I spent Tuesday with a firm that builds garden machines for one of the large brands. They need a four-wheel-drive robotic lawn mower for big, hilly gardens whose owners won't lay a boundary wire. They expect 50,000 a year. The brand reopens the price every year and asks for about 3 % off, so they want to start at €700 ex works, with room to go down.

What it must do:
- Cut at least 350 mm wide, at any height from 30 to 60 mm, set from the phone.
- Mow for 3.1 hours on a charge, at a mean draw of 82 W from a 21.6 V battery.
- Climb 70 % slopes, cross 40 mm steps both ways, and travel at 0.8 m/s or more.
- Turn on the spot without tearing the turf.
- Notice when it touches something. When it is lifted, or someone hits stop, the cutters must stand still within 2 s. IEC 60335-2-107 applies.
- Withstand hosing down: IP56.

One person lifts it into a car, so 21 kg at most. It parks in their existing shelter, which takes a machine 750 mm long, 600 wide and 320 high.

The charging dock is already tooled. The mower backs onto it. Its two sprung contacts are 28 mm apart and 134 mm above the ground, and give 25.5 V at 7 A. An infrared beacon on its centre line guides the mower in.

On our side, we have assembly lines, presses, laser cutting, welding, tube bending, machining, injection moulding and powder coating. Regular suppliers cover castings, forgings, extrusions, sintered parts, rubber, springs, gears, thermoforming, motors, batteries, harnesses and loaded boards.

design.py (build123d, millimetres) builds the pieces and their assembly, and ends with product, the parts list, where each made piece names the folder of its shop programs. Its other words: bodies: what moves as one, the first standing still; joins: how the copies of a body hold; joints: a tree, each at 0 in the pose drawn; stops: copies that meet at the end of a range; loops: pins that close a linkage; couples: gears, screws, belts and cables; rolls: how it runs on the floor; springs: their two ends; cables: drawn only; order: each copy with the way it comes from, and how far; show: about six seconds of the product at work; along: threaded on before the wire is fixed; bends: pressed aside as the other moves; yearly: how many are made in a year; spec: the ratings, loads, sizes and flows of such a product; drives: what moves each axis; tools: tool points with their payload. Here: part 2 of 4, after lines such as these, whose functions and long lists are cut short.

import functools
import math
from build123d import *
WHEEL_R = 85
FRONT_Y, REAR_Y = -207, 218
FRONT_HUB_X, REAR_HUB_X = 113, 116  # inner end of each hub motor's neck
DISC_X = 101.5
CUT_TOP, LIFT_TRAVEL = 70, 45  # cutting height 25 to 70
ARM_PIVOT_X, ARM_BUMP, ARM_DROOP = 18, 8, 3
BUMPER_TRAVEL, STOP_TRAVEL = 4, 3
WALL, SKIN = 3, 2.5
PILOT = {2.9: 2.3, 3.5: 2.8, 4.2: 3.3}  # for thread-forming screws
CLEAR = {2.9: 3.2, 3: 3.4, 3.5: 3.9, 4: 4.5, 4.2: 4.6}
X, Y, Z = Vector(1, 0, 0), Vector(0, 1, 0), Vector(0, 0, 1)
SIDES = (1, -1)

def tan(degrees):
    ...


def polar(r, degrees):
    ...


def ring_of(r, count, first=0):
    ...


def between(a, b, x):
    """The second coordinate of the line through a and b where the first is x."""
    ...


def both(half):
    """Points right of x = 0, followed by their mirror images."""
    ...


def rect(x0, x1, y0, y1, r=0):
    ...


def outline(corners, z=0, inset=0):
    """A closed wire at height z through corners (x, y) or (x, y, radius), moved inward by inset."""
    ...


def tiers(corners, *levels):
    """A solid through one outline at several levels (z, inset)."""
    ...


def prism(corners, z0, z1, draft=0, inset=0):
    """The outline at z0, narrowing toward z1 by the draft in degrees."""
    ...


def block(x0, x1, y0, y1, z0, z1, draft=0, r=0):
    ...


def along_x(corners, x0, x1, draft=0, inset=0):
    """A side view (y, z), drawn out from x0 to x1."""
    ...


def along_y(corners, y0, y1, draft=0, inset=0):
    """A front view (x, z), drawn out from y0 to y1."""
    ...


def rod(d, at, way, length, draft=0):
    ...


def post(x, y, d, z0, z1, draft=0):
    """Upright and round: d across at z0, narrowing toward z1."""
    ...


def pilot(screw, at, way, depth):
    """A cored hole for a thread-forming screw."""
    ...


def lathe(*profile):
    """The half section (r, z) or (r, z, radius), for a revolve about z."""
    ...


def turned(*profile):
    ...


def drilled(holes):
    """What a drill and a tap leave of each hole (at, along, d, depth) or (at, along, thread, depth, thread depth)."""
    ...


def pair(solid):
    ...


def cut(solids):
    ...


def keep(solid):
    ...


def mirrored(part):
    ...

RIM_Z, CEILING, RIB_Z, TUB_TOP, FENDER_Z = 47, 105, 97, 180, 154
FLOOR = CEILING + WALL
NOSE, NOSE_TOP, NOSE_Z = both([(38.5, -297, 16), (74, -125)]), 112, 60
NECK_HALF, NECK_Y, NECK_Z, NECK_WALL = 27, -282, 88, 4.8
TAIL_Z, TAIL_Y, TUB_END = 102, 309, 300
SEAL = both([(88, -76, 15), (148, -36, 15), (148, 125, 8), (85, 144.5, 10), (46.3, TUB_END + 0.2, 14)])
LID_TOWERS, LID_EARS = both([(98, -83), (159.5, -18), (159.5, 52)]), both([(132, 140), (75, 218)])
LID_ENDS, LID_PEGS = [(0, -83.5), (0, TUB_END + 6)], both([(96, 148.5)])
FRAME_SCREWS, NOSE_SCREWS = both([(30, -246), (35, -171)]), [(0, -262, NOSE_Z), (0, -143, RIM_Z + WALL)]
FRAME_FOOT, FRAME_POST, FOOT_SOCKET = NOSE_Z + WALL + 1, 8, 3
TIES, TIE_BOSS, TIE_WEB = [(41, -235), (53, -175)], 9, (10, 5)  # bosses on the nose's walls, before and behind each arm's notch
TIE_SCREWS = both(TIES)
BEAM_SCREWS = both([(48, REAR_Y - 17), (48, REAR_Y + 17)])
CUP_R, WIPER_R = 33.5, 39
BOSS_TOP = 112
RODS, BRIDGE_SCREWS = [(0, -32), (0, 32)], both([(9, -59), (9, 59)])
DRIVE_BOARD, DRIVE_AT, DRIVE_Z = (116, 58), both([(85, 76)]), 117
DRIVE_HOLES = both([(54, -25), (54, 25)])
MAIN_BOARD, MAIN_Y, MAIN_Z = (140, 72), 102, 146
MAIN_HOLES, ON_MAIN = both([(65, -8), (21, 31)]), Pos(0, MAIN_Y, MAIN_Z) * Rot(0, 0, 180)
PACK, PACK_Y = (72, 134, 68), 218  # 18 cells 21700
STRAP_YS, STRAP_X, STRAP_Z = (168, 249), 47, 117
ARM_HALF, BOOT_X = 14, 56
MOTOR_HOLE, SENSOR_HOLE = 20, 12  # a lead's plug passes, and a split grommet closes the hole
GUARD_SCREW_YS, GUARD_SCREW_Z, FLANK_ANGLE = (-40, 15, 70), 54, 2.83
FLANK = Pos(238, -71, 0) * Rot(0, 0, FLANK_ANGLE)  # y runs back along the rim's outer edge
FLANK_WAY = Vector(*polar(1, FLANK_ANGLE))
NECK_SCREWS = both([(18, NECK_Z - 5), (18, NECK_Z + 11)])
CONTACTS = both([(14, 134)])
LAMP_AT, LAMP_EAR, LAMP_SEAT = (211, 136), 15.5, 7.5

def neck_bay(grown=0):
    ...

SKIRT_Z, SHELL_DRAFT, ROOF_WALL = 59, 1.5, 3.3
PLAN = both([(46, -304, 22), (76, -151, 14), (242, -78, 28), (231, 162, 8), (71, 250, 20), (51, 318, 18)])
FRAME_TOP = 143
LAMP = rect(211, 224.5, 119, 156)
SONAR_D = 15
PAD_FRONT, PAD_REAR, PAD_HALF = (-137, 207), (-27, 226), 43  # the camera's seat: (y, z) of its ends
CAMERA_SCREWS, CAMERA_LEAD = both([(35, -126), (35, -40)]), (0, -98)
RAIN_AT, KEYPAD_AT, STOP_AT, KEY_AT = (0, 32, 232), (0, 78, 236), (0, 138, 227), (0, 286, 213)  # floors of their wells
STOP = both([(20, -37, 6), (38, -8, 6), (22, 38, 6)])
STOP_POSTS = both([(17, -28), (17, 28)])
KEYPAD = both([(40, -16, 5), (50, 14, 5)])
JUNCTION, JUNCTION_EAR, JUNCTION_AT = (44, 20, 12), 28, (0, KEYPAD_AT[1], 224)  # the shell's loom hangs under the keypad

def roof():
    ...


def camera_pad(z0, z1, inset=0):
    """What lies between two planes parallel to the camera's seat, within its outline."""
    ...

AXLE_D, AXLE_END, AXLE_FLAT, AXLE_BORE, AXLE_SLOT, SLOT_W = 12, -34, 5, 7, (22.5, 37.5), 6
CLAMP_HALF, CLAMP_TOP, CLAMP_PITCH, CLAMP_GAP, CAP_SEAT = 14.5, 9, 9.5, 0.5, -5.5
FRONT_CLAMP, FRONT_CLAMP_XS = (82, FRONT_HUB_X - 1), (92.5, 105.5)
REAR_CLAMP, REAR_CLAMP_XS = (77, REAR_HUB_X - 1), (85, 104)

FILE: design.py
STRUT_X, STRUT_Y, STRUT_FOOT, STRUT_HEAD = 99, -186, 91, 187
ARM_TOP, ARM_HEEL = 10, 4
BEAM_RIB, BEAM_RIB_Y, BEAM_RIB_TOP = 4, 4.5, 21  # two ribs over each rear clamp: width, place and height
# Lift sensing: a Hall switch looks down on a magnet in each arm. It sees 40 mT on the lawn, opens at 28 when the arm has dropped 2.4 degrees,
# and sees 25 on the droop stop. On climbs the boot's buffers keep it closed. Its thread sets the gap
DROP_X, DROP_GAP, DROP_L, DROP_BOSS = 43, 4.5, 52, 9
MAGNET, MAGNET_SEAT = (6, 3), 6.15
clamp_screws = lambda xs: [(x, s * CLAMP_PITCH) for x in xs for s in SIDES]
ARM_HOLES = [
    ((ARM_PIVOT_X, -ARM_HALF - 1, 0), Y, 10, 34),
    *[((x, y, 0), Z, 4, 14, 11) for x, y in clamp_screws(FRONT_CLAMP_XS)],
    ((STRUT_X, STRUT_Y - FRONT_Y - 4.2, STRUT_FOOT - WHEEL_R), -Y, 4, 10, 7),
]
BEAM_HOLES = [((s * x, y, 0), Z, 4, 14, 11) for s in SIDES for x, y in clamp_screws(REAR_CLAMP_XS)]


def clamp_cap(span, xs, ribbed):
    section = [
        (-CLAMP_HALF, -CLAMP_GAP), (-CLAMP_HALF + 0.6, -7.5, 5), (0, -11.5, 14), (CLAMP_HALF - 0.6, -7.5, 5), (CLAMP_HALF, -CLAMP_GAP),
    ]
    with BuildPart() as cap:
        add(along_x(section, *span) & prism(rect(*span, -20, 20), -CLAMP_GAP, -15, 2))
        if ribbed:
            add([
                *[block(x, x + 3.6, -CLAMP_HALF, CLAMP_HALF, -CLAMP_GAP, -12.5, 2) for x in (span[0], span[1] - 3.6)],
                block(span[0] + 1, span[1] - 1, -1.3, 1.3, -8, -12.5, 2),
            ])
        else:  # a bead across the cap between each pair of screws
            add([along_x(section, x - 2, x + 2, inset=-0.7) & block(x - 1, x + 1, -7, 7, -8, -13, 3) for x in xs])
        cut([along_x([(-6.3, 0), (-5.8, -AXLE_FLAT, 2), (5.8, -AXLE_FLAT, 2), (6.3, 0)], span[0] - 1, span[1] + 1),
             *[s for x, y in clamp_screws(xs) for s in (post(x, y, CLEAR[4], CAP_SEAT - 1, 1, -1.5), post(x, y, 7.5, CAP_SEAT, -14, -2))]])
    return cap.part


def make_front_clamp():
    return clamp_cap(FRONT_CLAMP, FRONT_CLAMP_XS, False)


def make_rear_clamp():
    return clamp_cap(REAR_CLAMP, REAR_CLAMP_XS, True)


def make_left_arm(holes=True):
    plan = rect(ARM_HEEL, FRONT_CLAMP[0] - 1, -ARM_HALF, ARM_HALF)
    with BuildPart() as arm:
        add(tiers(plan, (-8, 0.25), (0, 0), (ARM_TOP, 0.3)) & along_y([(0, 4), (10, -8, 6), (90, -8), (90, 12), (0, 12)], -20, 20))
        add(block(FRONT_CLAMP[0] - 3, FRONT_CLAMP[1], -CLAMP_HALF, CLAMP_HALF, 0, CLAMP_TOP, 1.5, 2))
        eye = STRUT_FOOT - WHEEL_R + 5.5
        add(
            along_y([(STRUT_X - 6, 0), (STRUT_X + 6, 0), (STRUT_X + 5.6, eye, 5), (STRUT_X - 5.6, eye, 5)], 10, 20)
            & block(80, 120, 10, STRUT_Y - FRONT_Y - 4.1, 0, 20, 1)
        )
        cut([block(ARM_HEEL + 3, FRONT_CLAMP[0] - 3.5, -ARM_HALF + 3.6, ARM_HALF - 3.6, -9, ARM_TOP - 3.2, 2.5, 1.5),
             rod(AXLE_D, (75, 0, 0), X, 40), block(75, FRONT_CLAMP[0], -7, 7, -9, 0, 3)])
        add(post(DROP_X, 0, 10.4, ARM_TOP - 2, ARM_TOP - 5, 5))
        cut(post(DROP_X, 0, MAGNET_SEAT, ARM_TOP - MAGNET[1], ARM_TOP + 1, -1.5))
        if holes:
            cut(drilled(ARM_HOLES))
    return arm.part


def make_right_arm(holes=True):
    return mirrored(make_left_arm(holes))


def make_rear_beam(holes=True):
    top, inner = TAIL_Z - WHEEL_R, REAR_CLAMP[0] - 1
    with BuildPart() as beam:
        add(
            tiers(rect(-inner, inner, -12, 12), (-7, 0.55), (top, 0))
            & along_y(both([(inner + 1, -8), (inner + 1, CLAMP_TOP), (inner - 2, CLAMP_TOP), (60, top + 1)]), -20, 20)
        )
        add([
            *pair(block(inner - 3, REAR_CLAMP[1], -CLAMP_HALF, CLAMP_HALF, CLAMP_TOP, 0, 1.5, 2)),
            *pair(block(42, 54, -22.5, 22.5, top - WALL, top, 2, 4)),
        ])
        ridge = along_y([  # it stays under the tail's floor, and rises beside it
            (50, 0), (REAR_HUB_X, 0), (REAR_HUB_X, CLAMP_TOP + 1), (REAR_CLAMP_XS[0] + 3, BEAM_RIB_TOP, 20),
            (inner - 2, BEAM_RIB_TOP, 5), (inner - 8, top - 0.5, 5), (50, top - 0.5),
        ], -20, 20)
        for y in (-BEAM_RIB_Y, BEAM_RIB_Y):
            add(pair(block(56, REAR_CLAMP[1] - 1, y - BEAM_RIB / 2, y + BEAM_RIB / 2, CLAMP_TOP - 1, BEAM_RIB_TOP + 1, 2) & ridge))
        cut(
            block(-inner + 3.5, inner - 3.5, -9, 9, -8, top - WALL, 2, 1.5)
            & along_y(both([(inner, -9), (inner - 1, CLAMP_TOP - 4), (58, top - 2)]), -20, 20)
        )
        cut([
            *pair(rod(AXLE_D, (70, 0, 0), X, 50)),
            *pair(block(70, inner + 1, -6.5, 6.5, -8, 0, 3)),
            *[post(x, y - REAR_Y, CLEAR[4.2], top - 4, top + 1) for x, y in BEAM_SCREWS],
        ])
        if holes:
            cut(drilled(BEAM_HOLES))
    return beam.part


TOWER_AT, TOWER_TOP, FRAME_WALL_Y, BOOT_TOP = (STRUT_X, -192), 178, 15.45, 102.5
FRAME_PLAN = both([(36, -253, 5), (49, -238.5), (106, -209), (106, -180), (72, -163), (40, -163)])
TOWER_RIBS = [  # under the deck, from each post to a tower
    [(30, -247.6), (92, -215.5), (92, -212.3), (30, -244.4)],
    [(35, -169.6), (75, -165.8), (93, -174.8), (92, -177.5), (74.5, -168.7), (35, -172.4)],
]
TOWER_RIB_DEPTHS = (11, 2)  # at the post and at the tower
TIE_WELL = 14
FRAME_HOLES = [
    *[((x, y, FRAME_FOOT), Z, 4, 13, 10) for x, y in FRAME_SCREWS],
    *[((s * ARM_PIVOT_X, FRONT_Y - 21, WHEEL_R), Y, 7.98, 46) for s in SIDES],
    *[((s * STRUT_X, STRUT_Y - 10, STRUT_HEAD), Y, 4.98, 23) for s in SIDES],
    *[((s * DROP_X, FRONT_Y, FRAME_TOP), -Z, 8, DROP_BOSS + 8, DROP_BOSS + 2) for s in SIDES],
]


def make_front_subframe(holes=True):
    """Carries both arms between two cross walls, and both struts in its towers. Webs tie each post to a cross wall and to its neighbour.
    Four wells stand on the rim of the nose, so that it bridges the arms' notches and carries the bumper's push past them."""
    under, arm_top = FRAME_TOP - WALL, WHEEL_R + ARM_TOP
    bump_x = 46
    with BuildPart() as frame:
        add(prism(FRAME_PLAN, under, FRAME_TOP, 2))  # deck
        add([
            *pair(post(*TOWER_AT, 39, under, TOWER_TOP, 1.8)),  # strut towers
            *pair(block(STRUT_X - 10, STRUT_X + 10, STRUT_Y - 9, STRUT_Y + 9, TOWER_TOP - 1, 199, 4, 5)),
            *pair(prism([(62, -231.2), (103, -210), (101.6, -207.3), (60.6, -228.5)], FRAME_TOP - 1, FRAME_TOP + 6, 2)),
            *pair(prism([(76, -165.8), (95, -175.3), (93.6, -178.3), (74.6, -168.8)], FRAME_TOP - 1, 168, 1)),
        ])
        add([*[block(-43, 43, FRONT_Y + s * (FRAME_WALL_Y + 1.5) - 1.5, FRONT_Y + s * (FRAME_WALL_Y + 1.5) + 1.5, 75, under + 1, -1) for s in SIDES],
             *[post(x, y, FRAME_POST, FRAME_FOOT, under + 1, -1) for x, y in FRAME_SCREWS],
             block(-6, 6, FRONT_Y - 17, FRONT_Y + 17, arm_top + 0.68, under + 1, -1.2),  # droop stop
             *[  # bump stops
                 stop for y in (FRONT_Y - 17, FRONT_Y + 6) for stop in pair(block(bump_x - 3.5, bump_x, y, y + 11, arm_top + 4, under + 1, -1.2))
             ],
             *[  # their ribs keep the boots down in the notches
                 rib for y in (FRONT_Y - 12, FRONT_Y + 12) for rib in pair(block(bump_x - 1, BOOT_X + 2, y - 1.1, y + 1.1, BOOT_TOP, under + 1, -1))
             ],
             *pair(post(DROP_X, FRONT_Y, 14, FRAME_TOP - DROP_BOSS, under + 1, -3))])
        for x, y in FRAME_SCREWS:  # webs
            wall = FRONT_Y + math.copysign(FRAME_WALL_Y + 1.5, y - FRONT_Y)
            add(block(x - 1.1, x + 1.1, min(y, wall), max(y, wall), 75, under + 1, -0.8))
            if x > 0:
                add(block(-x, x, y - 1.1, y + 1.1, arm_top, under + 1, -0.8))
        for (x, y), wall in zip(TIES, (FRONT_Y - FRAME_WALL_Y - 1.5, FRONT_Y + 12)):  # wells of the upper screws and their webs
            add(pair(post(x, y, TIE_WELL, NOSE_TOP, under + 1, -1.5) + block(x - 1.5, x + 1.5, min(y, wall), max(y, wall), NOSE_TOP + 1, under + 1, -1)))
        deep, shallow = (under - d for d in TOWER_RIB_DEPTHS)
        haunch = along_y([(0, FRAME_TOP), (0, deep), (BOOT_X, deep, 20), (STRUT_X, shallow), (STRUT_X, FRAME_TOP)], -260, -160)
        add([rib for plan in TOWER_RIBS for rib in pair(prism(plan, under + 1, deep - 1, 1.5) & haunch)])
        cut([
            *pair(post(*TOWER_AT, 33.8, under - 1, TOWER_TOP - WALL, 1.8)),
            *pair(post(*TOWER_AT, 33.8, under - 1, deep, -1.8)),
            *pair(block(STRUT_X - 7.2, STRUT_X + 7.2, STRUT_Y - 5.6, STRUT_Y + 5.6, TOWER_TOP - 4, 196, 2, 2)),
            block(-3, 3, FRONT_Y - 14, FRONT_Y + 14, arm_top + 3.5, FRAME_TOP + 1, -1.2, 1.5),
            *[post(x, y, 4.6, FRAME_TOP - 24, FRAME_TOP + 1, -2) for x, y in FRAME_SCREWS],
            *[post(x, y, TIE_WELL - 2 * SKIN, NOSE_TOP + WALL, FRAME_TOP + 1, -1.8) for x, y in TIE_SCREWS],
            *[post(x, y, CLEAR[4.2], NOSE_TOP, NOSE_TOP + WALL + 1, -1.5) for x, y in TIE_SCREWS],
            *pair(post(DROP_X, FRONT_Y, 5.6, FRAME_TOP - DROP_BOSS - 1, FRAME_TOP + 1, -3)),
            *pair(prism([(74, -172, 1), (79, -174.5, 1), (75.5, -192, 1), (72, -190, 1)], under - 1, FRAME_TOP + 1)),
            *pair(prism([(61, -227, 1.5), (82, -216, 1.5), (66, -204, 1.5)], under - 1, FRAME_TOP + 1)),
        ])
        if holes:
            cut(drilled(FRAME_HOLES))
    return frame.part


# Two rebound buffers in each boot stand on the notch's sill, under the arm's flanks. Only the wheel's own weight squeezes them to the droop stop
BUFFER_XS, BUFFER_FOOT, BUFFER_TOP, BUFFER_END, BUFFER_TOE = (11, 15), -15.6, -8.2, 6, 3


def make_arm_boot():
    """A ribbed rubber collar between the arm and the notch in the nose; z runs along the arm."""
    section = rect(-ARM_HALF - 2.4, ARM_HALF + 2.4, -13, 15, 3)
    folds = [(2 + 2 * k, -2.6 if k % 2 else -0.9) for k in range(9)]
    with BuildPart() as boot:
        add(tiers(section, (-4, -1.2), *folds, (19, 0)))
        add(pair(block(*BUFFER_XS, BUFFER_FOOT, BUFFER_TOP, -4, BUFFER_END)))  # feet of the buffers
        add(pair(block(*BUFFER_XS, BUFFER_FOOT - BUFFER_TOE, -12, -3 - BUFFER_TOE, -3)))  # a toe hooks behind the nose's wall
        buffers = pair(block(BUFFER_XS[0], 20, BUFFER_FOOT, BUFFER_TOP, -6, 21))
        cut(tiers(section, (-5, 0.2), (17, 0.5), (18, 2.2), (20, 2.25)).cut(*buffers))
    return boot.part


# 10.2 N/mm: 45 N carries the mower as drawn, 160 N at the bump stop is 2.4 g, and next to nothing is left on the droop stop
SPRING_SEAT, STRUT_SPRING = 108, (18, 2.5, 60)  # outside, wire, fitted length


def make_drop_switch():
    """A barrel with thread M8 x 1 all along; it senses at z = 0, and its lead leaves at the top."""
    with BuildPart() as switch:
        revolve(lathe((0, 0), (3.4, 0), (4, 0.6), (4, DROP_L), (2.4, DROP_L), (2.2, DROP_L + 2), (0, DROP_L + 2)), Axis.Z)
    return switch.part


def make_strut_body():
    with BuildPart() as body:
        revolve(lathe(
            (0, STRUT_FOOT + 3), (3.8, STRUT_FOOT + 3), (3.8, SPRING_SEAT - 9), (9, SPRING_SEAT - 7), (9, SPRING_SEAT), (6.25, SPRING_SEAT),
            (6.25, 150), (2.53, 150), (2.53, 112), (0, 112),
        ), Axis.Z)
        add(rod(14, (0, -4, STRUT_FOOT), Y, 8))
        cut(rod(5.06, (0, -5, STRUT_FOOT), Y, 10))
    return body.part


def make_strut_rod():
    seat = SPRING_SEAT + STRUT_SPRING[2]
    with BuildPart() as piston:
        revolve(lathe(
            (0, 126), (2.5, 126), (2.5, seat - 4), (6, seat - 4), (6, seat), (9, seat), (9, seat + 2), (3.5, seat + 4),
            (3.5, STRUT_HEAD - 3), (0, STRUT_HEAD - 3),
        ), Axis.Z)
        add(rod(11, (0, -4.6, STRUT_HEAD), Y, 9.2))
        cut(rod(5.06, (0, -5, STRUT_HEAD), Y, 10))
    return piston.part


# ---- Cutter, drawn at the top of its lift; the spindle's pieces stand on the disc's axis
BLADE, BLADE_T, BLADE_HOLE, BLADE_PITCH, BLADE_BEVEL, BLADE_AT, BLADES = (36, 19), 0.7, 5.2, 12, 15, 73.5, 6
BLADE_SEAT, DISC_R, DISC_SEAT = CUT_TOP + 1, 85, 88.5
INSERT = (5.6, 8, 7.9, 1.1)  # hole, length, and the flange's diameter and height
DISC_SCREWS, HUB_END = ring_of(13.5, 3, 90), 90
HUB_HOLES = [((x, y, DISC_SEAT), Z, 3, 10, 8) for x, y in DISC_SCREWS]
CUP_FLOOR, MOTOR_Z, CARRIER_Z = 98, 110, 160
MOTOR_SOCKET_Y, MOTOR_SOCKET_TOP = 12, 51  # where the lead leaves a cutter motor
MOTOR_TURN, LOOP_RISE = 40, 22.5  # each motor's socket is turned outward, which widens its lead's loop; the loop's height over it
MOTOR_SCREWS, GUARD_SCREWS = ring_of(18, 3, 90), ring_of(27.5, 3, 30)
GUARD_Z, SHIELD_Z, SHIELD_SCREWS = 86, 63, [(213, -40), (208, 59)]
SHIELD_SEAT = SHIELD_Z + 3  # the screws' heads are sunk into the shield
BRIDGE_Z, BRIDGE_T, BRIDGE_W, BRIDGE_LEG, BRIDGE_END, BEND_R = 182, 2, 44, 48, 66, 2
STEPPER_SCREWS, NUT_SCREWS, TOP_SENSOR = both([(15.5, -15.5), (15.5, 15.5)]), both([(8, 0)]), (16, 38)

BUSH_SEAT, ROD_L = 12, BRIDGE_Z - BOSS_TOP + 12
SPINDLE_SEAT = 22
CARRIER_HOLES = [  # blind: the rest is the shoulder of the bush or the seal
    *[((x, y, BRIDGE_Z), -Z, BUSH_SEAT, 25) for x, y in RODS],
    *[((s * DISC_X, 0, CUP_FLOOR), Z, SPINDLE_SEAT, 14.1) for s in SIDES],
]


def motor_seat(s):
    """A cutter motor's axis, turned as the motor stands in its cup."""
    return Pos(s * DISC_X, 0) * Rot(0, 0, -s * MOTOR_TURN)


def make_blade():
    """Two holes and two ground edges give four ways to fit it."""
    half, run = BLADE[1] / 2, BLADE_T / tan(BLADE_BEVEL)
    with BuildPart() as blade:
        with BuildSketch():
            RectangleRounded(*BLADE, 0.5)
            with GridLocations(BLADE_PITCH, 0, 2, 1):
                Circle(BLADE_HOLE / 2, mode=Mode.SUBTRACT)
        extrude(amount=BLADE_T)
        keep(along_x([(-half, BLADE_T), (-half + run, 0), (half - run, 0), (half, BLADE_T)], -20, 20))
    return blade.part


def scallops(z0, z1, inset):
    """The disc's low field, notched at each blade; its flank slopes out from z0 to z1."""
    lobe = [(59, -7, 5), (59, 7, 5), (78, 18, 6), (79.5, 30, 60), (78, 42, 6)]
    corners = [(*polar(r, 30 + 60 * k + a), bend) for k in range(BLADES) for r, a, bend in lobe]
    return tiers(corners, (z0, inset + 2), (z1, inset - 1))


def make_disc():
    low, ledge = BLADE_SEAT + 1, BLADE_SEAT + 5
    with BuildPart() as disc:
        revolve(lathe((0, ledge), (DISC_R, ledge), (DISC_R, ledge + SKIN), (0, ledge + SKIN)), Axis.Z)
        add([scallops(low, ledge + 0.5, 0), turned((0, low + 1), (50.5, low + 1), (22.5, DISC_SEAT, 6), (0, DISC_SEAT))])
        cut(scallops(low + SKIN, ledge + SKIN + 0.5, 1.6) - turned((0, low + 1), (50.5, low + 1), (22.5, DISC_SEAT, 6), (0, DISC_SEAT)))
        revolve(lathe(
            (0, low - 1), (52, low - 1), (52, low), (47, low, 10), (21.5, DISC_SEAT - SKIN, 4), (9.3, DISC_SEAT - SKIN),
            (8.6, DISC_SEAT - 7, 2), (0, DISC_SEAT - 7),
        ), Axis.Z, mode=Mode.SUBTRACT)
        add([
            post(x, y, 11.4, ledge + 1, BLADE_SEAT, 2) + post(x, y, 11.4, ledge + 1, BLADE_SEAT + INSERT[1], 2)
            for x, y in ring_of(BLADE_AT, BLADES, 30)
        ])
        cut([post(0, 0, 12.1, DISC_SEAT - 4.7, DISC_SEAT + 1, -1), *[post(x, y, CLEAR[3], 80, 90) for x, y in DISC_SCREWS],
             *[post(x, y, INSERT[0], BLADE_SEAT - 1, BLADE_SEAT + INSERT[1] + 1) for x, y in ring_of(BLADE_AT, BLADES, 30)]])
    return disc.part


def make_disc_hub(holes=True):
    with BuildPart() as hub:
        revolve(lathe(
            (2.25, DISC_SEAT - 2), (5.9, DISC_SEAT - 2), (6, DISC_SEAT), (18, DISC_SEAT), (17.8, DISC_SEAT + 6, 1), (7.6, DISC_SEAT + 6, 1),
            (7.4, CUP_FLOOR - 0.7), (2.25, CUP_FLOOR - 0.7),
        ), Axis.Z)
        cut(post(0, 0, 8.06, HUB_END, CUP_FLOOR, -1) & prism(rect(-6, 3.53, -6, 6), HUB_END, CUP_FLOOR, -1))  # socket for the spindle's flat
        if holes:
            cut(drilled(HUB_HOLES))
    return hub.part


def make_cutter_motor():
    with BuildPart() as case:
        revolve(lathe(
            (4.5, 0), (25, 0, 1), (25, 46, 2), (0, 46), (0, 44.5), (4.03, 44.5), (4.03, 38), (23, 38), (23, 33), (14.5, 33), (14.5, 12),
            (23, 12), (23, 8), (4.03, 8), (4.03, 1), (4.5, 1),
        ), Axis.Z)
        add(block(-7, 7, MOTOR_SOCKET_Y - 4, MOTOR_SOCKET_Y + 4, 45, MOTOR_SOCKET_TOP))  # socket
        cut([post(x, y, 3, -1, 6.5) for x, y in MOTOR_SCREWS])
    return case.part


def make_cutter_rotor():
    end = HUB_END - MOTOR_Z
    with BuildPart() as rotor:
        revolve(lathe(
            (2, end), (4, end), (4, 8.1), (6, 8.1), (6, 11), (14, 11), (14, 34), (6, 34), (6, 37.9), (4, 37.9), (4, 44), (0, 44),
            (0, end + 8), (2, end + 8),
        ), Axis.Z)
        cut(block(3.5, 5, -5, 5, end - 1, CUP_FLOOR - MOTOR_Z - 0.3))
    return rotor.part


def make_lift_carrier(holes=True):
    """Two motor cups on a ribbed plate, with the lift nut and two guide bushes between them.
    It is the motors' heat sink: each is screwed to its cup's floor, and the cups reach down into the discs' wind."""
    top, motor_screws = CARRIER_Z + WALL, [(Rot(0, 0, -MOTOR_TURN) * Pos(x, y)).position for x, y in MOTOR_SCREWS]
    with BuildPart() as cup:
        revolve(lathe((0, CUP_FLOOR), (CUP_R - 0.6, CUP_FLOOR, 1.5), (CUP_R, CARRIER_Z), (CUP_R, top), (0, top)), Axis.Z)
    inside = post(0, 0, 2 * CUP_R - 4.2, top + 9, CUP_FLOOR + WALL, 1.2).cut(
        post(0, 0, 27, MOTOR_Z, CUP_FLOOR, -2),
        *[post(x, y, 10.4, MOTOR_Z, CUP_FLOOR, -2) for x, y, _ in motor_screws],
        *[post(x, y, 7.5, MOTOR_Z - 0.5, CUP_FLOOR, -2) for x, y in GUARD_SCREWS],
    )
    bores = [
        post(0, 0, SPINDLE_SEAT - 0.5, CUP_FLOOR - 1, CUP_FLOOR + 7.5, 2.5),
        post(0, 0, 18, CUP_FLOOR, MOTOR_Z + 1, 2.5),
        *[pilot(3.5, (x, y, CUP_FLOOR), Z, 9.5) for x, y in GUARD_SCREWS],
        *[
            s
            for x, y, _ in motor_screws for s in (
                post(x, y, 6.2, MOTOR_Z - WALL, CUP_FLOOR - 1, -2),
                post(x, y, CLEAR[3], MOTOR_Z - 4, MOTOR_Z + 1),
            )
        ],
    ]
    plan = both([(20, -42, 20), (DISC_X + 36, -35, 33), (DISC_X + 36, 35, 33), (20, 42, 20)])
    with BuildPart() as carrier:
        add(prism(plan, CARRIER_Z, top + 8, 1))
        cut(prism(plan, top, top + 9, -1, SKIN + 0.2))
        add([
            *[Pos(s * DISC_X, 0) * cup.part for s in SIDES],
            *[block(-74, 74, y - 1.1, y + 1.1, top - 1, top + 8, 1) for y in (-15, 15)],
            *[post(x, y, 18, top - 1, BRIDGE_Z, 1) + post(x, y, 18, top - 1, BOSS_TOP + LIFT_TRAVEL, 1) for x, y in RODS],
            *[post(x, y, 6, top - 1, top - 10, 1) for x, y in NUT_SCREWS],
            post(TOP_SENSOR[0], TOP_SENSOR[1] - 10, 9, top - 1, top + 10, 1),
        ])
        cut(pair(Pos(DISC_X, 0) * inside))
        cut([
            *[h for bore in bores for h in pair(Pos(DISC_X, 0) * bore)],
            post(0, 0, 10.4, 140, 170),
            *[pilot(2.9, (x, y, top), -Z, 8) for x, y in NUT_SCREWS],
            *[post(x, y, 11.5, BRIDGE_Z + 1, 150, 1) for x, y in RODS],
            post(TOP_SENSOR[0], TOP_SENSOR[1] - 10, MAGNET_SEAT, top + 7, top + 11),
            post(TOP_SENSOR[0], TOP_SENSOR[1] - 10, 4.5, top + 4.5, CARRIER_Z - 1, -1),
        ])
        if holes:
            cut(drilled(CARRIER_HOLES))
    return carrier.part


def make_cup_wiper():
    """A bead snaps under the deck; the lip is stretched over the motor cup through the whole lift."""
    seat, lip, low = WIPER_R - 1.6, CUP_R - 1.1, CEILING - 1.5
    with BuildPart() as wiper:
        revolve(lathe(
            (lip, low), (lip + 1, low), (seat - 2.1, FLOOR), (seat - 1.5, FLOOR), (seat - 1.4, low), (seat - 0.5, low),
            (seat + 0.4, CEILING - 0.4), (seat + 0.4, CEILING), (seat, CEILING), (seat, FLOOR), (WIPER_R + 1, FLOOR),
            (WIPER_R + 1, FLOOR + 2), (lip + 2.3, FLOOR + 2), (lip, low + 0.7),
        ), Axis.Z)
    return wiper.part


def make_guide_rod():
    with BuildPart() as guide:
        revolve(lathe((0, 0), (3.5, 0), (4, 0.5), (4, ROD_L - 0.5), (3.5, ROD_L), (2, ROD_L), (2, ROD_L - 10), (0, ROD_L - 10)), Axis.Z)
    return guide.part


def hat_section(half, leg, foot_z, top_z, t, r):
    """A strip bent into a hat, seen from its edge; leg is the half width inside, top_z the underside of its crown."""
    return both([
        (leg, top_z, r), (leg, foot_z, r + t), (half, foot_z), (half, foot_z + t), (leg + t, foot_z + t, r), (leg + t, top_z + t, r + t),
    ])


BRIDGE_HOLES = [((0, 0), 22.2), *[(p, CLEAR[4]) for p in RODS], *[(p, CLEAR[3]) for p in STEPPER_SCREWS], (TOP_SENSOR, 2.4)]


def make_lift_bridge():
    with BuildPart() as bridge:
        add(along_x(hat_section(BRIDGE_END, BRIDGE_LEG, BOSS_TOP, BRIDGE_Z, BRIDGE_T, BEND_R), -BRIDGE_W / 2, BRIDGE_W / 2))
        cut([
            *[post(*p, d, BRIDGE_Z - 1, BRIDGE_Z + 3) for p, d in BRIDGE_HOLES],
            *[post(x, y, CLEAR[3.5], BOSS_TOP - 1, BOSS_TOP + 3) for x, y in BRIDGE_SCREWS],
        ])
    return bridge.part


def make_lift_motor():
    """NEMA 17 face on z = 0, with the encoder's board on its back."""
    with BuildPart() as motor:
        add([
            block(-21.15, 21.15, -21.15, 21.15, 0, 25, 0, 4.5), post(0, 0, 22, 1, -2), block(-16, 16, -16, 16, 24, 29),
            block(-8, 8, 20, 24, 4, 11),
        ])
        cut([post(0, 0, 8.06, -3, 22), *[post(x, y, 3, -1, 4.5) for x, y in STEPPER_SCREWS]])
    return motor.part


def make_lift_nut():
    with BuildPart() as nut:
        revolve(lathe((4, -11.5), (5.1, -11.5), (5.1, 0), (11, 0), (11, 3.5), (4, 3.5)), Axis.Z)
        with Locations(Plane.XY.offset(3.5)), PolarLocations(8, 4):
            Hole(1.75, 3.5)
    return nut.part

def make_left_disc_guard():
    """Rides under the motor cup; two windows let the clippings fall."""
    lobe = [(DISC_X + 20, -52), (217, -47, 12), (212, 67, 14), (DISC_X + 20, 76)]
    at = Pos(DISC_X, 0)
    with BuildPart() as guard:
        add([
            prism(lobe, GUARD_Z, GUARD_Z + SKIN),
            at * post(0, 0, 160, GUARD_Z, GUARD_Z + SKIN),
            at * turned((0, GUARD_Z), (58, GUARD_Z), (40, CUP_FLOOR), (0, CUP_FLOOR)),
        ])
        rim = prism(lobe, GUARD_Z + 1, GUARD_Z - 3, 0, 11).cut(prism(
            lobe, GUARD_Z + 2, GUARD_Z - 4, 0, 13,
        )) & block(DISC_X + 45, 220, -70, 90, 0, 99)
        add([
            rim,
            *[block(201.5 - 0.04 * y, 213.5 - 0.04 * y, y - 0.9, y + 0.9, GUARD_Z + 1, GUARD_Z - 2.8) for y in (-26, -9, 8, 25, 42)],
            *[post(x, y, 7, SHIELD_SEAT + SKIN, GUARD_Z + 1, -0.7) for x, y in SHIELD_SCREWS],
        ])
        cut([
            at * turned(
                (0, GUARD_Z - 1), (55, GUARD_Z - 1), (39.2, CUP_FLOOR - SKIN), (20, CUP_FLOOR - SKIN), (20, CUP_FLOOR + 1),
                (0, CUP_FLOOR + 1),
            ),
            *[at * post(x, y, CLEAR[3.5], 90, 99) for x, y in GUARD_SCREWS],
            *[pilot(3.5, (x, y, SHIELD_SEAT + SKIN), Z, GUARD_Z - SHIELD_SEAT - SKIN) for x, y in SHIELD_SCREWS],
            *[at * Rot(0, 0, a) * block(62, 73, -17, 17, 80, 92, 0, 4) for a in (135, 225)],  # windows
        ])
    return guard.part


def make_right_disc_guard():
    return mirrored(make_left_disc_guard())


def make_left_side_shield():
    plan = [(186, -73, 1), (218, -54, 2), (223.5, -44, 2), (218, 66, 2), (208, 70), (207, 81, 1), (197, 81, 1), (196, 0)]
    with BuildPart() as shield:
        add(prism(plan, SHIELD_Z, SHIELD_Z + SKIN))
        add(prism([(220.8, -43), (223.4, -43), (218.1, 64), (215.5, 64)], SHIELD_Z + 1, GUARD_Z - 3, 1))
        add([
            prism([(188, -71.7), (212, -57.4), (210.8, -55.3), (186.8, -69.6)], SHIELD_Z + 1, GUARD_Z - 3, 1),
            block(198, 206, 78.4, 80.8, SHIELD_Z + 1, GUARD_Z - 3, 1),
            *[post(x, y, 11.6, SHIELD_Z + 1, SHIELD_SEAT + SKIN, 1) for x, y in SHIELD_SCREWS],
        ])
        cut([
            post(DISC_X, 0, 212, 50, 90), *[post(x, y, CLEAR[3.5], 50, 70) for x, y in SHIELD_SCREWS], post(213, -26, 3, 50, 70),
            post(209.5, 39, 3, 50, 70),
            *[post(x, y, 7.2, SHIELD_SEAT, SHIELD_Z - 1, -1) for x, y in SHIELD_SCREWS],
        ])
    return shield.part


def make_right_side_shield():
    return mirrored(make_left_side_shield())


LID_TOP, LID_WALL = 190, 2.7
LID_PLUG, ANTENNA_AT, ANTENNA_LEAD, VENT_AT = (-112, 100), (0, 222), (-52, 165), (0, 267)
PLUG_ARM = (20, 38)  # the height of the angled plug's barrel over the lid, and its length
ANTENNA_EAR, ANTENNA_SEAT = 31, 7
SEAL_W, SEAL_H, SEAL_GROOVE, SEAL_GRIP = 4, 3, 2.2, 0.1  # a sponge cord, pinched in the lid's groove and squeezed by a quarter
STRAP_T, STRAP_W, STRAP_END, STRAP_PILOT = 1, 16, 53, 4
PACK_PAD, PAD_SQUEEZE = (50, 15, 3), 1
STRAP_TOP = TAIL_Z + WALL + PACK[2] + PACK_PAD[2] - PAD_SQUEEZE


def make_inner_lid():
    under = LID_TOP - LID_WALL
    with BuildPart() as lid:
        add([
            tiers(SEAL, (TUB_TOP, -3.4), (TUB_TOP + 4.2, -3.2), (LID_TOP, 2)),
            block(-28, 28, -28, 30, LID_TOP - 1, 218.5, 2, 6),
            block(-34, 34, 18, 46, LID_TOP - 1, 198, 2, 6),
            *[
                post(x, y, 10, TUB_TOP, TUB_TOP + WALL, 2)
                + post(*polar(math.hypot(x, y) - 5.5, math.degrees(math.atan2(y, x))), 9, TUB_TOP, TUB_TOP + WALL, 2)
                for x, y in LID_TOWERS + LID_EARS + LID_PEGS
            ],
            *[block(-4.5, 4.5, y - 4.5, y + 4.5, TUB_TOP, TUB_TOP + WALL, 2, 2) for _, y in LID_ENDS],
        ])
        cut([
            prism(SEAL, TUB_TOP - 1, under, 8, 3.2),
            block(-25.5, 25.5, -25.5, 27.5, under - 1, 216, 2, 3.5),
            block(-31.5, 31.5, 20.5, 43.5, under - 1, 195.5, 2, 3.5),
            prism(SEAL, TUB_TOP - 1, TUB_TOP + SEAL_GROOVE, 0, SEAL_GRIP - SEAL_W / 2)  # groove of the seal
            - prism(SEAL, TUB_TOP - 2, TUB_TOP + 4, 0, SEAL_W / 2 - SEAL_GRIP),
        ])
        add([*[block(-x, x, y - 1, y + 1, under + 1, under - 4, 1) for x, y in ((62, 190), (48, 250), (100, -58))],
             *pair(post(ANTENNA_EAR, ANTENNA_AT[1], 6.2, LID_TOP + ANTENNA_SEAT, LID_TOP - 1, -1))])
        cut([
            post(*LID_PLUG, 16.2, 180, 195),
            post(*VENT_AT, 12.2, 180, 195),
            post(*ANTENNA_LEAD, SENSOR_HOLE, 180, 195),
            *[post(x, y, 4.3, 175, 190) for x, y in LID_PEGS],
            *[s for x, y in LID_ENDS for s in (post(x, y, CLEAR[2.9], 175, 190), post(x, y, 6, TUB_TOP + WALL, 195, -2))],
            *pair(pilot(2.9, (ANTENNA_EAR, ANTENNA_AT[1], LID_TOP + ANTENNA_SEAT), -Z, 7.8)),
            *[s for x, y in LID_TOWERS + LID_EARS for s in (post(x, y, CLEAR[3.5], 175, 190), post(x, y, 7.2, TUB_TOP + WALL, 195, -2))],
        ])
    return lid.part


def make_lid_seal():
    with BuildPart() as seal:
        add(prism(SEAL, TUB_TOP + SEAL_GROOVE - SEAL_H, TUB_TOP + SEAL_GROOVE, 0, -SEAL_W / 2))
        cut(prism(SEAL, TUB_TOP - 3, TUB_TOP + 4, 0, SEAL_W / 2))
    return seal.part


def make_battery():
    w, length, high = PACK
    with BuildPart() as pack:
        add([along_y(rect(-w / 2, w / 2, 0, high, 5), -length / 2, length / 2), block(2, 22, -length / 2 - 7, -length / 2 + 1, 30, 42)])
    return pack.part


def make_battery_strap():
    with BuildPart() as strap:
        add(along_y(hat_section(STRAP_END, PACK[0] / 2 + 1, STRAP_Z, STRAP_TOP, STRAP_T, STRAP_T), -STRAP_W / 2, STRAP_W / 2))
        cut([
            post(0, 0, STRAP_PILOT, STRAP_TOP - 1, STRAP_TOP + 2),
            *[post(x, 0, CLEAR[3.5], STRAP_Z - 1, STRAP_Z + 2) for x in (STRAP_X, -STRAP_X)],
        ])
    return strap.part


def make_lid_plug():
    """Angled, with a knurled ring; z = 0 is the lid, and the lead leaves along -y."""
    high, length = PLUG_ARM
    with BuildPart() as plug:
        revolve(lathe((0, 1.5), (5.95, 1.5), (5.95, 3), (9.5, 3), (9.5, 11, 0.8), (8.5, 11), (8.5, high + 9, 3), (0, high + 9)), Axis.Z)
        add([rod(16, (0, 0, high), -Y, length - 8), rod(13, (0, 8 - length, high), -Y, 8, 12)])
        cut(block(4.45, 7, -1.05, 1.05, 1, 3))  # keyway
    return plug.part


def make_junction():
    """The splices of the shell's loom, moulded over; its ears lie under z = 0."""
    w, length, high = JUNCTION
    with BuildPart() as junction:
        add(block(-w / 2, w / 2, -length / 2, length / 2, -high, 0, 0, 3))
        with BuildSketch():
            SlotCenterToCenter(2 * JUNCTION_EAR, 9)
            with GridLocations(2 * JUNCTION_EAR, 0, 2, 1):
                Circle(CLEAR[2.9] / 2, mode=Mode.SUBTRACT)
        extrude(amount=-SKIN)
    return junction.part


def make_vent():
    """Lets the tub breathe as the motor cups rise and fall; its head seals on z = 0, thread M12 x 1.5 below."""
    with BuildPart() as vent:
        revolve(lathe((3, -8), (6, -8), (6, 0), (8, 0), (8, 5.5, 1.5), (0, 5.5), (0, 2), (3, 2)), Axis.Z)
    return vent.part


def bare_board(size, holes):
    with BuildPart() as board:
        with BuildSketch():
            RectangleRounded(*size, 2)
            with Locations(*holes):
                Circle(1.6, mode=Mode.SUBTRACT)
        extrude(amount=1.6)
    return board.part


def make_main_board():
    return bare_board(MAIN_BOARD, MAIN_HOLES)


def make_drive_board():
    return bare_board(DRIVE_BOARD, DRIVE_HOLES)


# ---- Flanks
# The panel's frame lies in the shell's flank: x runs back on the left and forward on the right, y up from the skirt's edge, z outward
PLAN_LEAN = (PLAN[2][0] - PLAN[3][0]) / (PLAN[3][1] - PLAN[2][1])
PANEL_FRAMES = {
    s: Plane(
        (s * between(PLAN[2][1::-1], PLAN[3][1::-1], 0), 0, SKIRT_Z), x_dir=(-PLAN_LEAN, s, 0), z_dir=(s, PLAN_LEAN, tan(SHELL_DRAFT)),
    ).location
    for s in SIDES
}
PANEL_FACE = [(-27.4, 0), (101.2, 0), (100, 87.3, 6), (-26.5, 55.4, 4)]
PANEL_DISH, PANEL_POCKET = [(-24, 10, 5), (97, 10, 5), (97, 83.5, 6), (-24, 52.5, 2)], [
    (12, 54.5, 1.5), (88, 54.5, 4), (88, 78, 4), (12, 58.5, 1.5),
]
GUARD_PLAN = [
    (233.5, -132, 5), (253.5, -101, 60), (261.5, -72, 60), (251, 143, 5), (227.6, 143, 4), (238.05, -71, 40), (235, -94, 40),
    (213, -132, 4),
]
GUARD_LOW, GUARD_HIGH, GUARD_RIBS = 42, 58.6, (-72, -19, 32, 84)


def guard_holes(side):
    spots = [(FLANK * Pos(-1, y + 71)).position for y in GUARD_SCREW_YS]
    return [((side * p.X, p.Y, GUARD_SCREW_Z), (side * FLANK_WAY.X, FLANK_WAY.Y, 0), PILOT[2.9], 11.4) for p in spots]


def make_left_flank_panel():
    """A sunk field with a raised plate, and above it a pocket that deepens toward the rear."""
    deep = lambda z: along_y([(0, z), (100, z - 19), (100, 5), (0, 5)], 0, 99)
    with BuildPart() as panel:
        add([
            prism(PANEL_FACE, -SKIN - 0.5, 0),
            prism([(-31, 0), (105, 0), (104, 91.5, 8), (-30, 58.5, 6)], -SKIN - 0.02, -SKIN - 1.8),
            prism(PANEL_DISH, -3, -5.3, 0, -1.5),
            prism(PANEL_POCKET, -4, -26, 1, -2.4) & deep(-6.6),
        ])
        cut([tiers(PANEL_DISH, (0.5, -0.3), (-3, 1.3)), prism(PANEL_POCKET, -2.5, -25, 1) & deep(-4.2)])
        add(tiers(rect(-19, 90, 15, 42, 5), (-3.2, 0), (-0.8, 2)))
        cut(tiers(rect(-19, 90, 15, 42, 5), (-5.5, 1.2), (-3.1, 3.2)))
    return panel.part


def make_right_flank_panel():
    return mirrored(make_left_flank_panel())


def make_left_side_guard(holes=True):
    """The outer band is hollow from below, with four ribs; the inner band is hollow from above and takes the screws."""
    band = [
        (233.5, -132, 5), (253.5, -101, 60), (261.5, -72, 60), (251, 143, 5), (236.4, 143, 4), (246.8, -72, 45), (241.5, -96, 45),
        (223, -132, 4),
    ]
    side = [(-140, 30), (150, 30), (150, 76), (124, 76, 4), (116, GUARD_HIGH), (-90, GUARD_HIGH), (-100, 78, 4), (-140, 78)]
    with BuildPart() as guard:
        add(prism(GUARD_PLAN, GUARD_LOW, GUARD_HIGH, 0.6))
        cut(prism(GUARD_PLAN, GUARD_HIGH + 1, GUARD_LOW + SKIN, 1, 2))
        add([
            prism(band, GUARD_LOW + 1, 80, 1, 0.2) & along_x(side, 200, 270),
            *[FLANK * block(1, 11, y + 67.9, y + 74.1, GUARD_LOW + 1, GUARD_HIGH, 0.7) for y in GUARD_SCREW_YS],
        ])
        pockets = prism(band, GUARD_LOW - 1, 80, 1.2, 2.3) & along_x(side, 200, 270, inset=SKIN)
        cut(pockets.cut(*[block(230, 270, y - 0.9, y + 0.9, GUARD_LOW, 80, -0.5) for y in GUARD_RIBS]).solids())
        cut(FLANK * block(-2, 0.5, 9, 23, GUARD_LOW + 3, GUARD_HIGH + 1, -0.6))  # clears the gate of the chassis
        if holes:
            cut(drilled(guard_holes(1)))
    return guard.part


def make_right_side_guard(holes=True):
    return mirrored(make_left_side_guard(holes))


def make_left_lamp_lens():
    """Cut from the shell's skin; its flange is bonded under the roof."""
    with BuildPart() as lens:
        add([
            (Pos(0, 0, 0.4) * roof()) & prism(LAMP, 160, 200, 0.6, 0.2),
            (Pos(0, 0, -ROOF_WALL - 0.08) * roof()) & block(LAMP[0][0] - 3, LAMP[1][0] - 0.6, LAMP[0][1] - 3, LAMP[2][1] + 1.5, 160, 200),
        ])
        cut([Pos(0, 0, -ROOF_WALL - 3.4) * roof(), (Pos(0, 0, -2.9) * roof()) & prism(LAMP, 160, 200, 1, 2.2)])
    return lens.part


def make_right_lamp_lens():
    return mirrored(make_left_lamp_lens())


# ---- Bumper
BAR_FRONT, BAR_REAR, BEAM_FRONT, BEAM_REAR, BUMPER_Z = -362, -334, -349, -316, (68, 127)
BUMPER_MID = sum(BUMPER_Z) / 2
BAR_STEPS = [(BAR_REAR, 208, 29.5), (-353, 197.5, 28), (BAR_FRONT, 192, 16)]  # y, half width, half height
BAR_TAB_X, NECK_WINDOW = 152, (12, 12)  # the window's half width and length
BAR_POSTS, BUMPER_SENSOR_X = (130, -130), 70
POST_SEAT = -337  # the floor of the wells that guide the posts
BUMPER_SPRING = (11.5, 0.9, POST_SEAT - SKIN - BAR_FRONT - SKIN)


def bumper_loft(steps, r=4):
    """Through front views (y, half width, half height) that share the bumper's centre."""
    return Plane.XZ * Solid.make_loft([outline(rect(-w, w, BUMPER_MID - h, BUMPER_MID + h, r), -y) for y, w, h in steps], ruled=True)


def make_bumper_bar():
    inner = BAR_FRONT + SKIN
    with BuildPart() as bar:
        add(bumper_loft(BAR_STEPS, 5))
        cut(bumper_loft([(BAR_REAR + 1, 205.7, 27.1), (-352, 195.2, 25.6), (inner, 190.6, 15.2)], 2.5))
        cut(prism(both([(104, BEAM_FRONT, 10), (118, BAR_REAR - 0.5, 6), (130, BAR_REAR + 0.5), (130, -320)]), 60, 135))  # the notch in which the beam shows
        cut([  # a tab between two notches, near each end
            notch for x in (BAR_TAB_X - 5.5, BAR_TAB_X + 5.5) for notch in pair(Plane.XZ * block(x - 2.5, x + 2.5, 60, 135, -BAR_REAR - 1, -BAR_REAR + 2, 5))
        ])
        add([*[rod(7, (x, POST_SEAT, BUMPER_MID), -Y, POST_SEAT - inner + 1, -0.55) for x in BAR_POSTS],
             *[rod(9, (s * BUMPER_SENSOR_X, -343, BUMPER_MID), -Y, 17.5, -1) for s in SIDES]])
        cut([
            *[pilot(3.5, (x, POST_SEAT, BUMPER_MID), -Y, POST_SEAT - inner) for x in BAR_POSTS],
            *[
                h
                for s in SIDES for h in (
                    rod(MAGNET_SEAT, (s * BUMPER_SENSOR_X, -342, BUMPER_MID), -Y, 4),
                    rod(4.6, (s * BUMPER_SENSOR_X, -345, BUMPER_MID), -Y, 14, 1),
                )
            ],
        ])
    return bar.part


def make_bumper_beam():
    """An open box behind the bar, with a wing at each end and a neck to the nose."""
    shoulder, inside = BAR_REAR + BUMPER_TRAVEL, BEAM_REAR - WALL
    neck = rect(-NECK_HALF, NECK_HALF, NECK_Z - 13, NECK_Z + 19, 2)
    wing = [(149, inside), (200, shoulder), (209.2, shoulder), (222.5, -311, 3), (219, -305, 2), (160, -305, 2)]
    with BuildPart() as beam:
        add([
            bumper_loft([(BEAM_REAR, 208.5, 27), (BEAM_REAR - 4, 208.8, 29.3), (shoulder, 209, 29.5)]),
            bumper_loft([(shoulder + 1, 200.5, 26.2), (BEAM_FRONT + 0.5, 189.5, 25)], 3),
            along_y(neck, BEAM_REAR - 1, NECK_Y + 0.3, 0.7) & neck_bay(),
        ])
        flare = prism(wing, 60, 135) & along_y(rect(140, 230, BUMPER_Z[0] + 0.6, BUMPER_Z[1] - 0.6), shoulder, -304, 0.8)
        hollow = prism([
            (140, BEAM_REAR), (213, BEAM_REAR), (217.3, -309), (217.5, -300), (140, -300),
        ], 60, 135) & along_y(rect(130, 230, BUMPER_Z[0] + 3.3, BUMPER_Z[1] - 3.3), BEAM_REAR, -300, -0.8)
        add(pair(flare - hollow))  # wings
        add(pair(rod(11, (NECK_HALF - 1.5, BEAM_REAR - 1, NECK_Z + 3), Y, 13, 2)))
        cut([
            bumper_loft([(BEAM_FRONT, 186.6, 22.9), (inside, 186, 22.3)], 1.5),
            along_y(neck, inside - 1, NECK_Y + 0.3 - NECK_WALL, 0.7, SKIN),
            *[
                along_y(rect(x - 29.5, x + 29.5, BUMPER_MID + s * 24, BUMPER_MID + s * 25.8), BEAM_REAR + 0.5, shoulder + SKIN, 1)
                for s in SIDES for x in range(-155, 156, 62)
            ],
        ])
        cut([
            *pair(
                along_y(rect(188.8, 212.2, BUMPER_Z[0] + 3.8, BUMPER_Z[1] - 3.8), BEAM_REAR + 1, shoulder + 2.5, 1.5)
                & prism([(180, shoulder), (205.6, shoulder), (216, BEAM_REAR), (216, -310), (180, -310)], 60, 135)
            ),
            *pair(prism([(189, -352), (201, -352), (201, shoulder), (189.6, shoulder)], 60, 135)),
        ])
        add([
            *[
                along_y(rect(x - 1.1, x + 1.1, BUMPER_MID - 24, BUMPER_MID + 24), inside + 1, inside - 20, 1)
                for x in (-160, -100, -36, 36, 100, 160)
            ],
            *[rod(6.4, (s * (BUMPER_SENSOR_X + 10), inside - 12, BUMPER_MID), Y, 13, -1) for s in SIDES],
            *[rod(15.4, (x, POST_SEAT - SKIN, BUMPER_MID), Y, 22, -1) for x in BAR_POSTS],
        ])
        cut([
            *[
                h
                for x in BAR_POSTS for h in (
                    rod(7.7, (x, POST_SEAT - 3, BUMPER_MID), Y, 4),
                    rod(10.4, (x, POST_SEAT, BUMPER_MID), Y, 25, -1),
                )
            ],
            *[rod(CLEAR[4.2], (x, NECK_Y - 6, z), Y, 8) for x, z in NECK_SCREWS],
            rod(SENSOR_HOLE, (0, NECK_Y - 6, NECK_Z + 3), Y, 8),
            along_y(rect(-NECK_WINDOW[0], NECK_WINDOW[0], NECK_Z - 20, NECK_Z - 7), NECK_Y + 1, NECK_Y - NECK_WINDOW[1], 3),  # window under the neck
            *[pilot(2.9, (s * (BUMPER_SENSOR_X + 10), inside - 12, BUMPER_MID), Y, 12) for s in SIDES],
        ])
    return beam.part


# ---- Camera
HEAD_FLOOR, HEAD_RIM, HEAD_TOP, HEAD_FRONT, HEAD_REAR = 233, 259, 273, -119, -50
HEAD_PLAN = both([(51, HEAD_FRONT), (54, -96, 30), (47, HEAD_REAR, 9)])
HEAD_SCREWS, HEAD_POSTS, LENS_X, LENS_Z = both([(17, -84), (17, -62)]), 248, 35, 253
WINDOW = both([(29, HEAD_FLOOR + 1, 4), (50.5, 244, 6), (50.5, HEAD_RIM, 5), (25, HEAD_TOP - 3.4, 30)])
pad_z = lambda y: between(PAD_FRONT, PAD_REAR, y)
CAMERA_SEATS = [(x, y, pad_z(y) + 3.6) for x, y in CAMERA_SCREWS]


def make_camera_pedestal():
    column = rect(-26, 26, -117, -54, 5)
    with BuildPart() as pedestal:
        add([
            camera_pad(0, 2.8),
            prism(column, HEAD_FLOOR, 205, -7) - camera_pad(-30, 1, -30),
            *[post(x, y, 9, z, z - 2, -3) for x, y, z in CAMERA_SEATS],
            *[camera_pad(1, 5.5) & block(s * x - 0.9, s * x + 0.9, -116, -50, 200, 240) for s in SIDES for x in (33.5, 37.5)],  # fins
        ])
        cut([
            prism(column, HEAD_FLOOR - WALL, 200, -7, 2.6),
            post(*CAMERA_LEAD, 12, 225, 240),
            *[post(x, y, CLEAR[3.5], 200, 240) for x, y in CAMERA_SCREWS + HEAD_SCREWS],
        ])
    return pedestal.part


def make_camera_housing():
    """Its fins cool the vision computer."""
    front = lambda top: both([(31, HEAD_FLOOR), (56, 245.5), (56, top)])
    with BuildPart() as housing:
        add(prism(HEAD_PLAN, HEAD_RIM, 230, 2) & along_y(front(270), -130, -40))
        add([
            f
            for x in (34, 38, 42, 46) for f in pair(block(
                x - 0.9, x + 0.9, -112, -72, HEAD_FLOOR + (x - 31) / 2 + 1.5, HEAD_FLOOR + (x - 31) / 2 - 3, 3,
            ))
        ])
        cut(prism(HEAD_PLAN, HEAD_RIM + 1, 230, 2, SKIN) & along_y(front(275), -130, -40, inset=SKIN))
        add([post(x, y, 7.6, HEAD_POSTS, HEAD_FLOOR + 1, -2) for x, y in HEAD_SCREWS])
        cut([
            along_y(both([(46, 244), (47, 262)]), -122, -114),  # opening behind the window
            post(*CAMERA_LEAD, 6, 230, 240),
            *[post(x, y, CLEAR[3.5], HEAD_POSTS + 1, 230, -1.5) for x, y in HEAD_SCREWS],
        ])
    return housing.part


def make_camera_lid():
    front = both([(56, 240), (56, HEAD_RIM + 2.2), (26, HEAD_TOP, 30)])
    side = [(-135, 240), (-135, HEAD_TOP - 1), (-84, HEAD_TOP + 0.3, 120), (-44, HEAD_RIM + 4), (-44, 240)]
    plan = both([(52, HEAD_FRONT - 3, 2), (55.5, -96, 30), (48, HEAD_REAR + 2, 10)])
    crown = lambda inset: along_y(front, -140, -40, inset=inset) & along_x(side, -60, 60, inset=inset)
    with BuildPart() as lid:
        add(prism(plan, HEAD_RIM, 280, 2) & crown(0))
        cut(prism([(x, y - 9 * (y < -110), r) for x, y, r in plan], HEAD_RIM - 1, 280, 2, 3.2) & crown(SKIN))
        add([(post(x, y, 7, HEAD_POSTS, 280, -0.6) - pilot(3.5, (x, y, HEAD_POSTS), Z, 27)) & crown(1) for x, y in HEAD_SCREWS])
    return lid.part


def make_camera_window():
    with BuildPart() as window:
        add(along_y(WINDOW, HEAD_FRONT, HEAD_FRONT - SKIN, 2) & prism(both([(60, HEAD_FRONT - 9), (60, HEAD_FRONT + 9)]), 230, 270))
        cut([*[rod(14.1, (s * LENS_X, HEAD_FRONT + 1, LENS_Z), -Y, 6) for s in SIDES], rod(6.1, (0, HEAD_FRONT + 1, LENS_Z), -Y, 6)])
    return window.part


def make_stereo_module():
    """Two lens stacks over their image sensors, and the night light between them; z is the way they look."""
    with BuildPart() as module:
        add([block(-44, 44, -7, 5.5, -16, -14.4), block(-6, 6, -5, 1, -20, -15), post(0, 0, 6, -15, 2.2)])
        for s in SIDES:
            add([
                Pos(s * LENS_X, 0) * turned((0, -14.5), (6, -14.5), (6, -7), (7, -7), (7, 2.8), (5.5, 2.8), (5, 2), (0, 2.7)),
                block(s * LENS_X - 7, s * LENS_X + 7, -7, 5.5, -14.5, -10),
            ])
    return module.part


# ---- Controls, sensors and charging contacts
STOP_TOP, PLUNGER_TOP = 250, 11
CONTACT, CONTACT_T, CONTACT_SEAT = (22, 32), 1.5, 7
CONTACT_GROOVE, LUG_T = (7.8, 1.2), 1.6  # an O-ring 4 x 1.5 lies at each end of a post
STUD, THIN_NUT = (4, 22), 2


def make_stop_button():
    """z = 0 is the floor of its well, which takes the hand's force. Four posts hang it loosely in that floor."""
    top = STOP_TOP - STOP_AT[2]
    with BuildPart() as button:
        add(tiers(STOP, (STOP_TRAVEL, 0.2), (top - 4, 0.4), (top, 6)))
        cut(tiers(STOP, (1, 2.5), (top - 5.2, 2.8), (top - 2.3, 7)))
        add([
            post(0, 0, 8.6, PLUNGER_TOP, top - 1, -1),
            *[post(x, y, 5.9, -SKIN, top - 1.5, -0.55) for x, y in STOP_POSTS],
            *[Rot(0, 0, a) * block(3.5, 29, -0.8, 0.8, top - 9, top - 1.5, -1) for a in (90, 270)],
        ])
        cut([post(0, 0, 5.6, PLUNGER_TOP - 1, top - 2.3, 1), *[pilot(2.9, (x, y, -SKIN), Z, top - 0.4) for x, y in STOP_POSTS]])
    return button.part


def make_safety_key():
    with BuildPart() as key:
        add([
            block(-4, 4, -1.5, 1.5, 3, -9, 0.5),
            post(0, 0, 20, 3, 5.5, 3),
            along_y(rect(-9.5, 9.5, 0, 17, 5), -3, 3) & block(-12, 12, -1.8, 1.8, 5, 20, 2),
        ])
    return key.part


def make_panel_body(depth, slot):
    """A sealed unit for a 16 mm hole: bezel on z = 0, thread M16 x 1 below."""
    with BuildPart() as body:
        revolve(lathe((0, -depth), (7, -depth), (7, -11), (8, -11), (8, 0), (9.5, 0), (9.5, 3, 0.8), (0, 3)), Axis.Z)
        cut({
            "round": post(0, 0, 10.06, -2.5 - STOP_TRAVEL, 4),
            "flat": block(-3.96, 3.96, -1.46, 1.46, -10, 4),
            "plug": post(0, 0, 12, 1.5, 4) - block(4.5, 7, -1, 1, 0, 5),
        }[slot])
    return body.part


def make_nut(thread, flats, high):
    with BuildPart() as nut:
        with BuildSketch():
            RegularPolygon(flats / 2, 6, major_radius=False)
            Circle(thread / 2, mode=Mode.SUBTRACT)
        extrude(amount=high)
    return nut.part


def make_sonar():
    with BuildPart() as sonar:
        revolve(lathe(
            (0, -9), (SONAR_D / 2 - 0.4, -9), (SONAR_D / 2 - 0.08, -8.6), (SONAR_D / 2 - 0.08, 0), (9.6, 0), (9.2, 1.6), (6.4, 1.6),
            (6.2, 0.6), (0, 0.6),
        ), Axis.Z)
    return sonar.part


def make_satellite_receiver():
    with BuildPart() as receiver:
        revolve(lathe((0, 0.2), (25, 0.2), (25, 12, 2), (0, 12)), Axis.Z)
        with BuildSketch(Plane.XY.offset(ANTENNA_SEAT)):
            SlotCenterToCenter(2 * ANTENNA_EAR, 9)
            with GridLocations(2 * ANTENNA_EAR, 0, 2, 1):
                Circle(CLEAR[2.9] / 2, mode=Mode.SUBTRACT)
        extrude(amount=SKIN)
    return receiver.part


def make_rain_sensor():
    with BuildPart() as sensor:
        add([block(-12.8, 12.8, -6.8, 6.8, 0, 2.5, 0, 4), *[post(s * 5.5, 0, 4, 2, 4.5) for s in SIDES], post(0, 0, 5.6, 1, -6)])
    return sensor.part


def make_keypad():
    with BuildPart() as keypad:
        add([prism(KEYPAD, 0, 1.5, 0, 0.2), *[post(x, y, 13, 1, 2.6, 20) for x, y in both([(12, -5), (33, 1)])], post(0, 0, 5.6, 1, -6)])
    return keypad.part


def make_hall_switch():
    """Senses at x = 0; its screw goes through at x = 10."""
    with BuildPart() as switch:
        add(block(-5, 15, -5, 5, 0, 5, 0, 2))
        cut(post(10, 0, CLEAR[2.9], -1, 6))
    return switch.part


def make_module(w, length, high):
    with BuildPart() as module:
        Box(w, length, high, align=(Align.CENTER, Align.CENTER, Align.MIN))
        chamfer(module.edges().filter_by(Axis.Z), min(w, length) / 10)
    return module.part


def make_lamp_module():
    with BuildPart() as module:
        add([block(-5, 5, -9, 9, 0, LAMP_SEAT + SKIN, 0, 1), block(-4, 4, -LAMP_EAR - 4, -8, LAMP_SEAT, LAMP_SEAT + SKIN, 0, 2)])
        cut(post(0, -LAMP_EAR, CLEAR[2.9], 0, 12))
    return module.part


def make_grommet(hole, lead, wall, squeeze):
    """Slit along one side, it closes round a lead whose plug has passed the hole. The slit is shut and the bore stretched, as fitted"""
    neck, bore = hole / 2 + squeeze, lead / 2
    with BuildPart() as grommet:
        revolve(lathe(
            (bore + 0.4, -3), (neck + 1.4, -3), (neck + 1.4, 0), (neck, 0), (neck, wall), (neck + 0.5, wall), (neck + 0.4, wall + 0.9),
            (neck - 1.2, wall + 3.7), (bore, wall + 3.7), (bore, -1.5),
        ), Axis.Z)
    return grommet.part


def make_ring_terminal():
    """The palm lies on z = 0; the lead leaves along x."""
    with BuildPart() as lug:
        add([
            post(0, 0, 8, 0, LUG_T), prism([(0, -4), (4, -4), (8, -1.5), (8, 1.5), (4, 4), (0, 4)], 0, LUG_T), rod(4.2, (7, 0, 2.1), X, 7),
        ])
        cut([post(0, 0, 4.3, -1, 3), rod(2.6, (8.2, 0, 2.1), X, 7)])
    return lug.part


def make_charging_panel():
    w, high = CONTACT
    with BuildPart() as panel:
        add(block(-30, 30, -22, 22, 0, CONTACT_SEAT + 2.5, 3, 5))
        cut([
            block(-27.5, 27.5, -19.5, 19.5, -1, CONTACT_SEAT - SKIN, 4, 3),
            *[block(x - w / 2 - 0.2, x + w / 2 + 0.2, -high / 2 - 0.2, high / 2 + 0.2, CONTACT_SEAT, 12, -3, 2) for x, _ in CONTACTS],
        ])
        add([post(x, 0, 10.6, 0, CONTACT_SEAT - 1, -2) for x, _ in CONTACTS])
        cut([h for x, _ in CONTACTS for h in (post(x, 0, CLEAR[4], CONTACT_SEAT + 1, -1, -1), post(x, 0, *CONTACT_GROOVE, -1, -1),
                                                  post(x, 0, CONTACT_GROOVE[0], CONTACT_SEAT - CONTACT_GROOVE[1], CONTACT_SEAT + 1, -1))])
    return panel.part


def make_charging_contact():
    with BuildPart() as contact:
        with BuildSketch():
            RectangleRounded(*CONTACT, 2)
            Circle(STUD[0] / 2, mode=Mode.SUBTRACT)
        extrude(amount=CONTACT_T)
    return contact.part
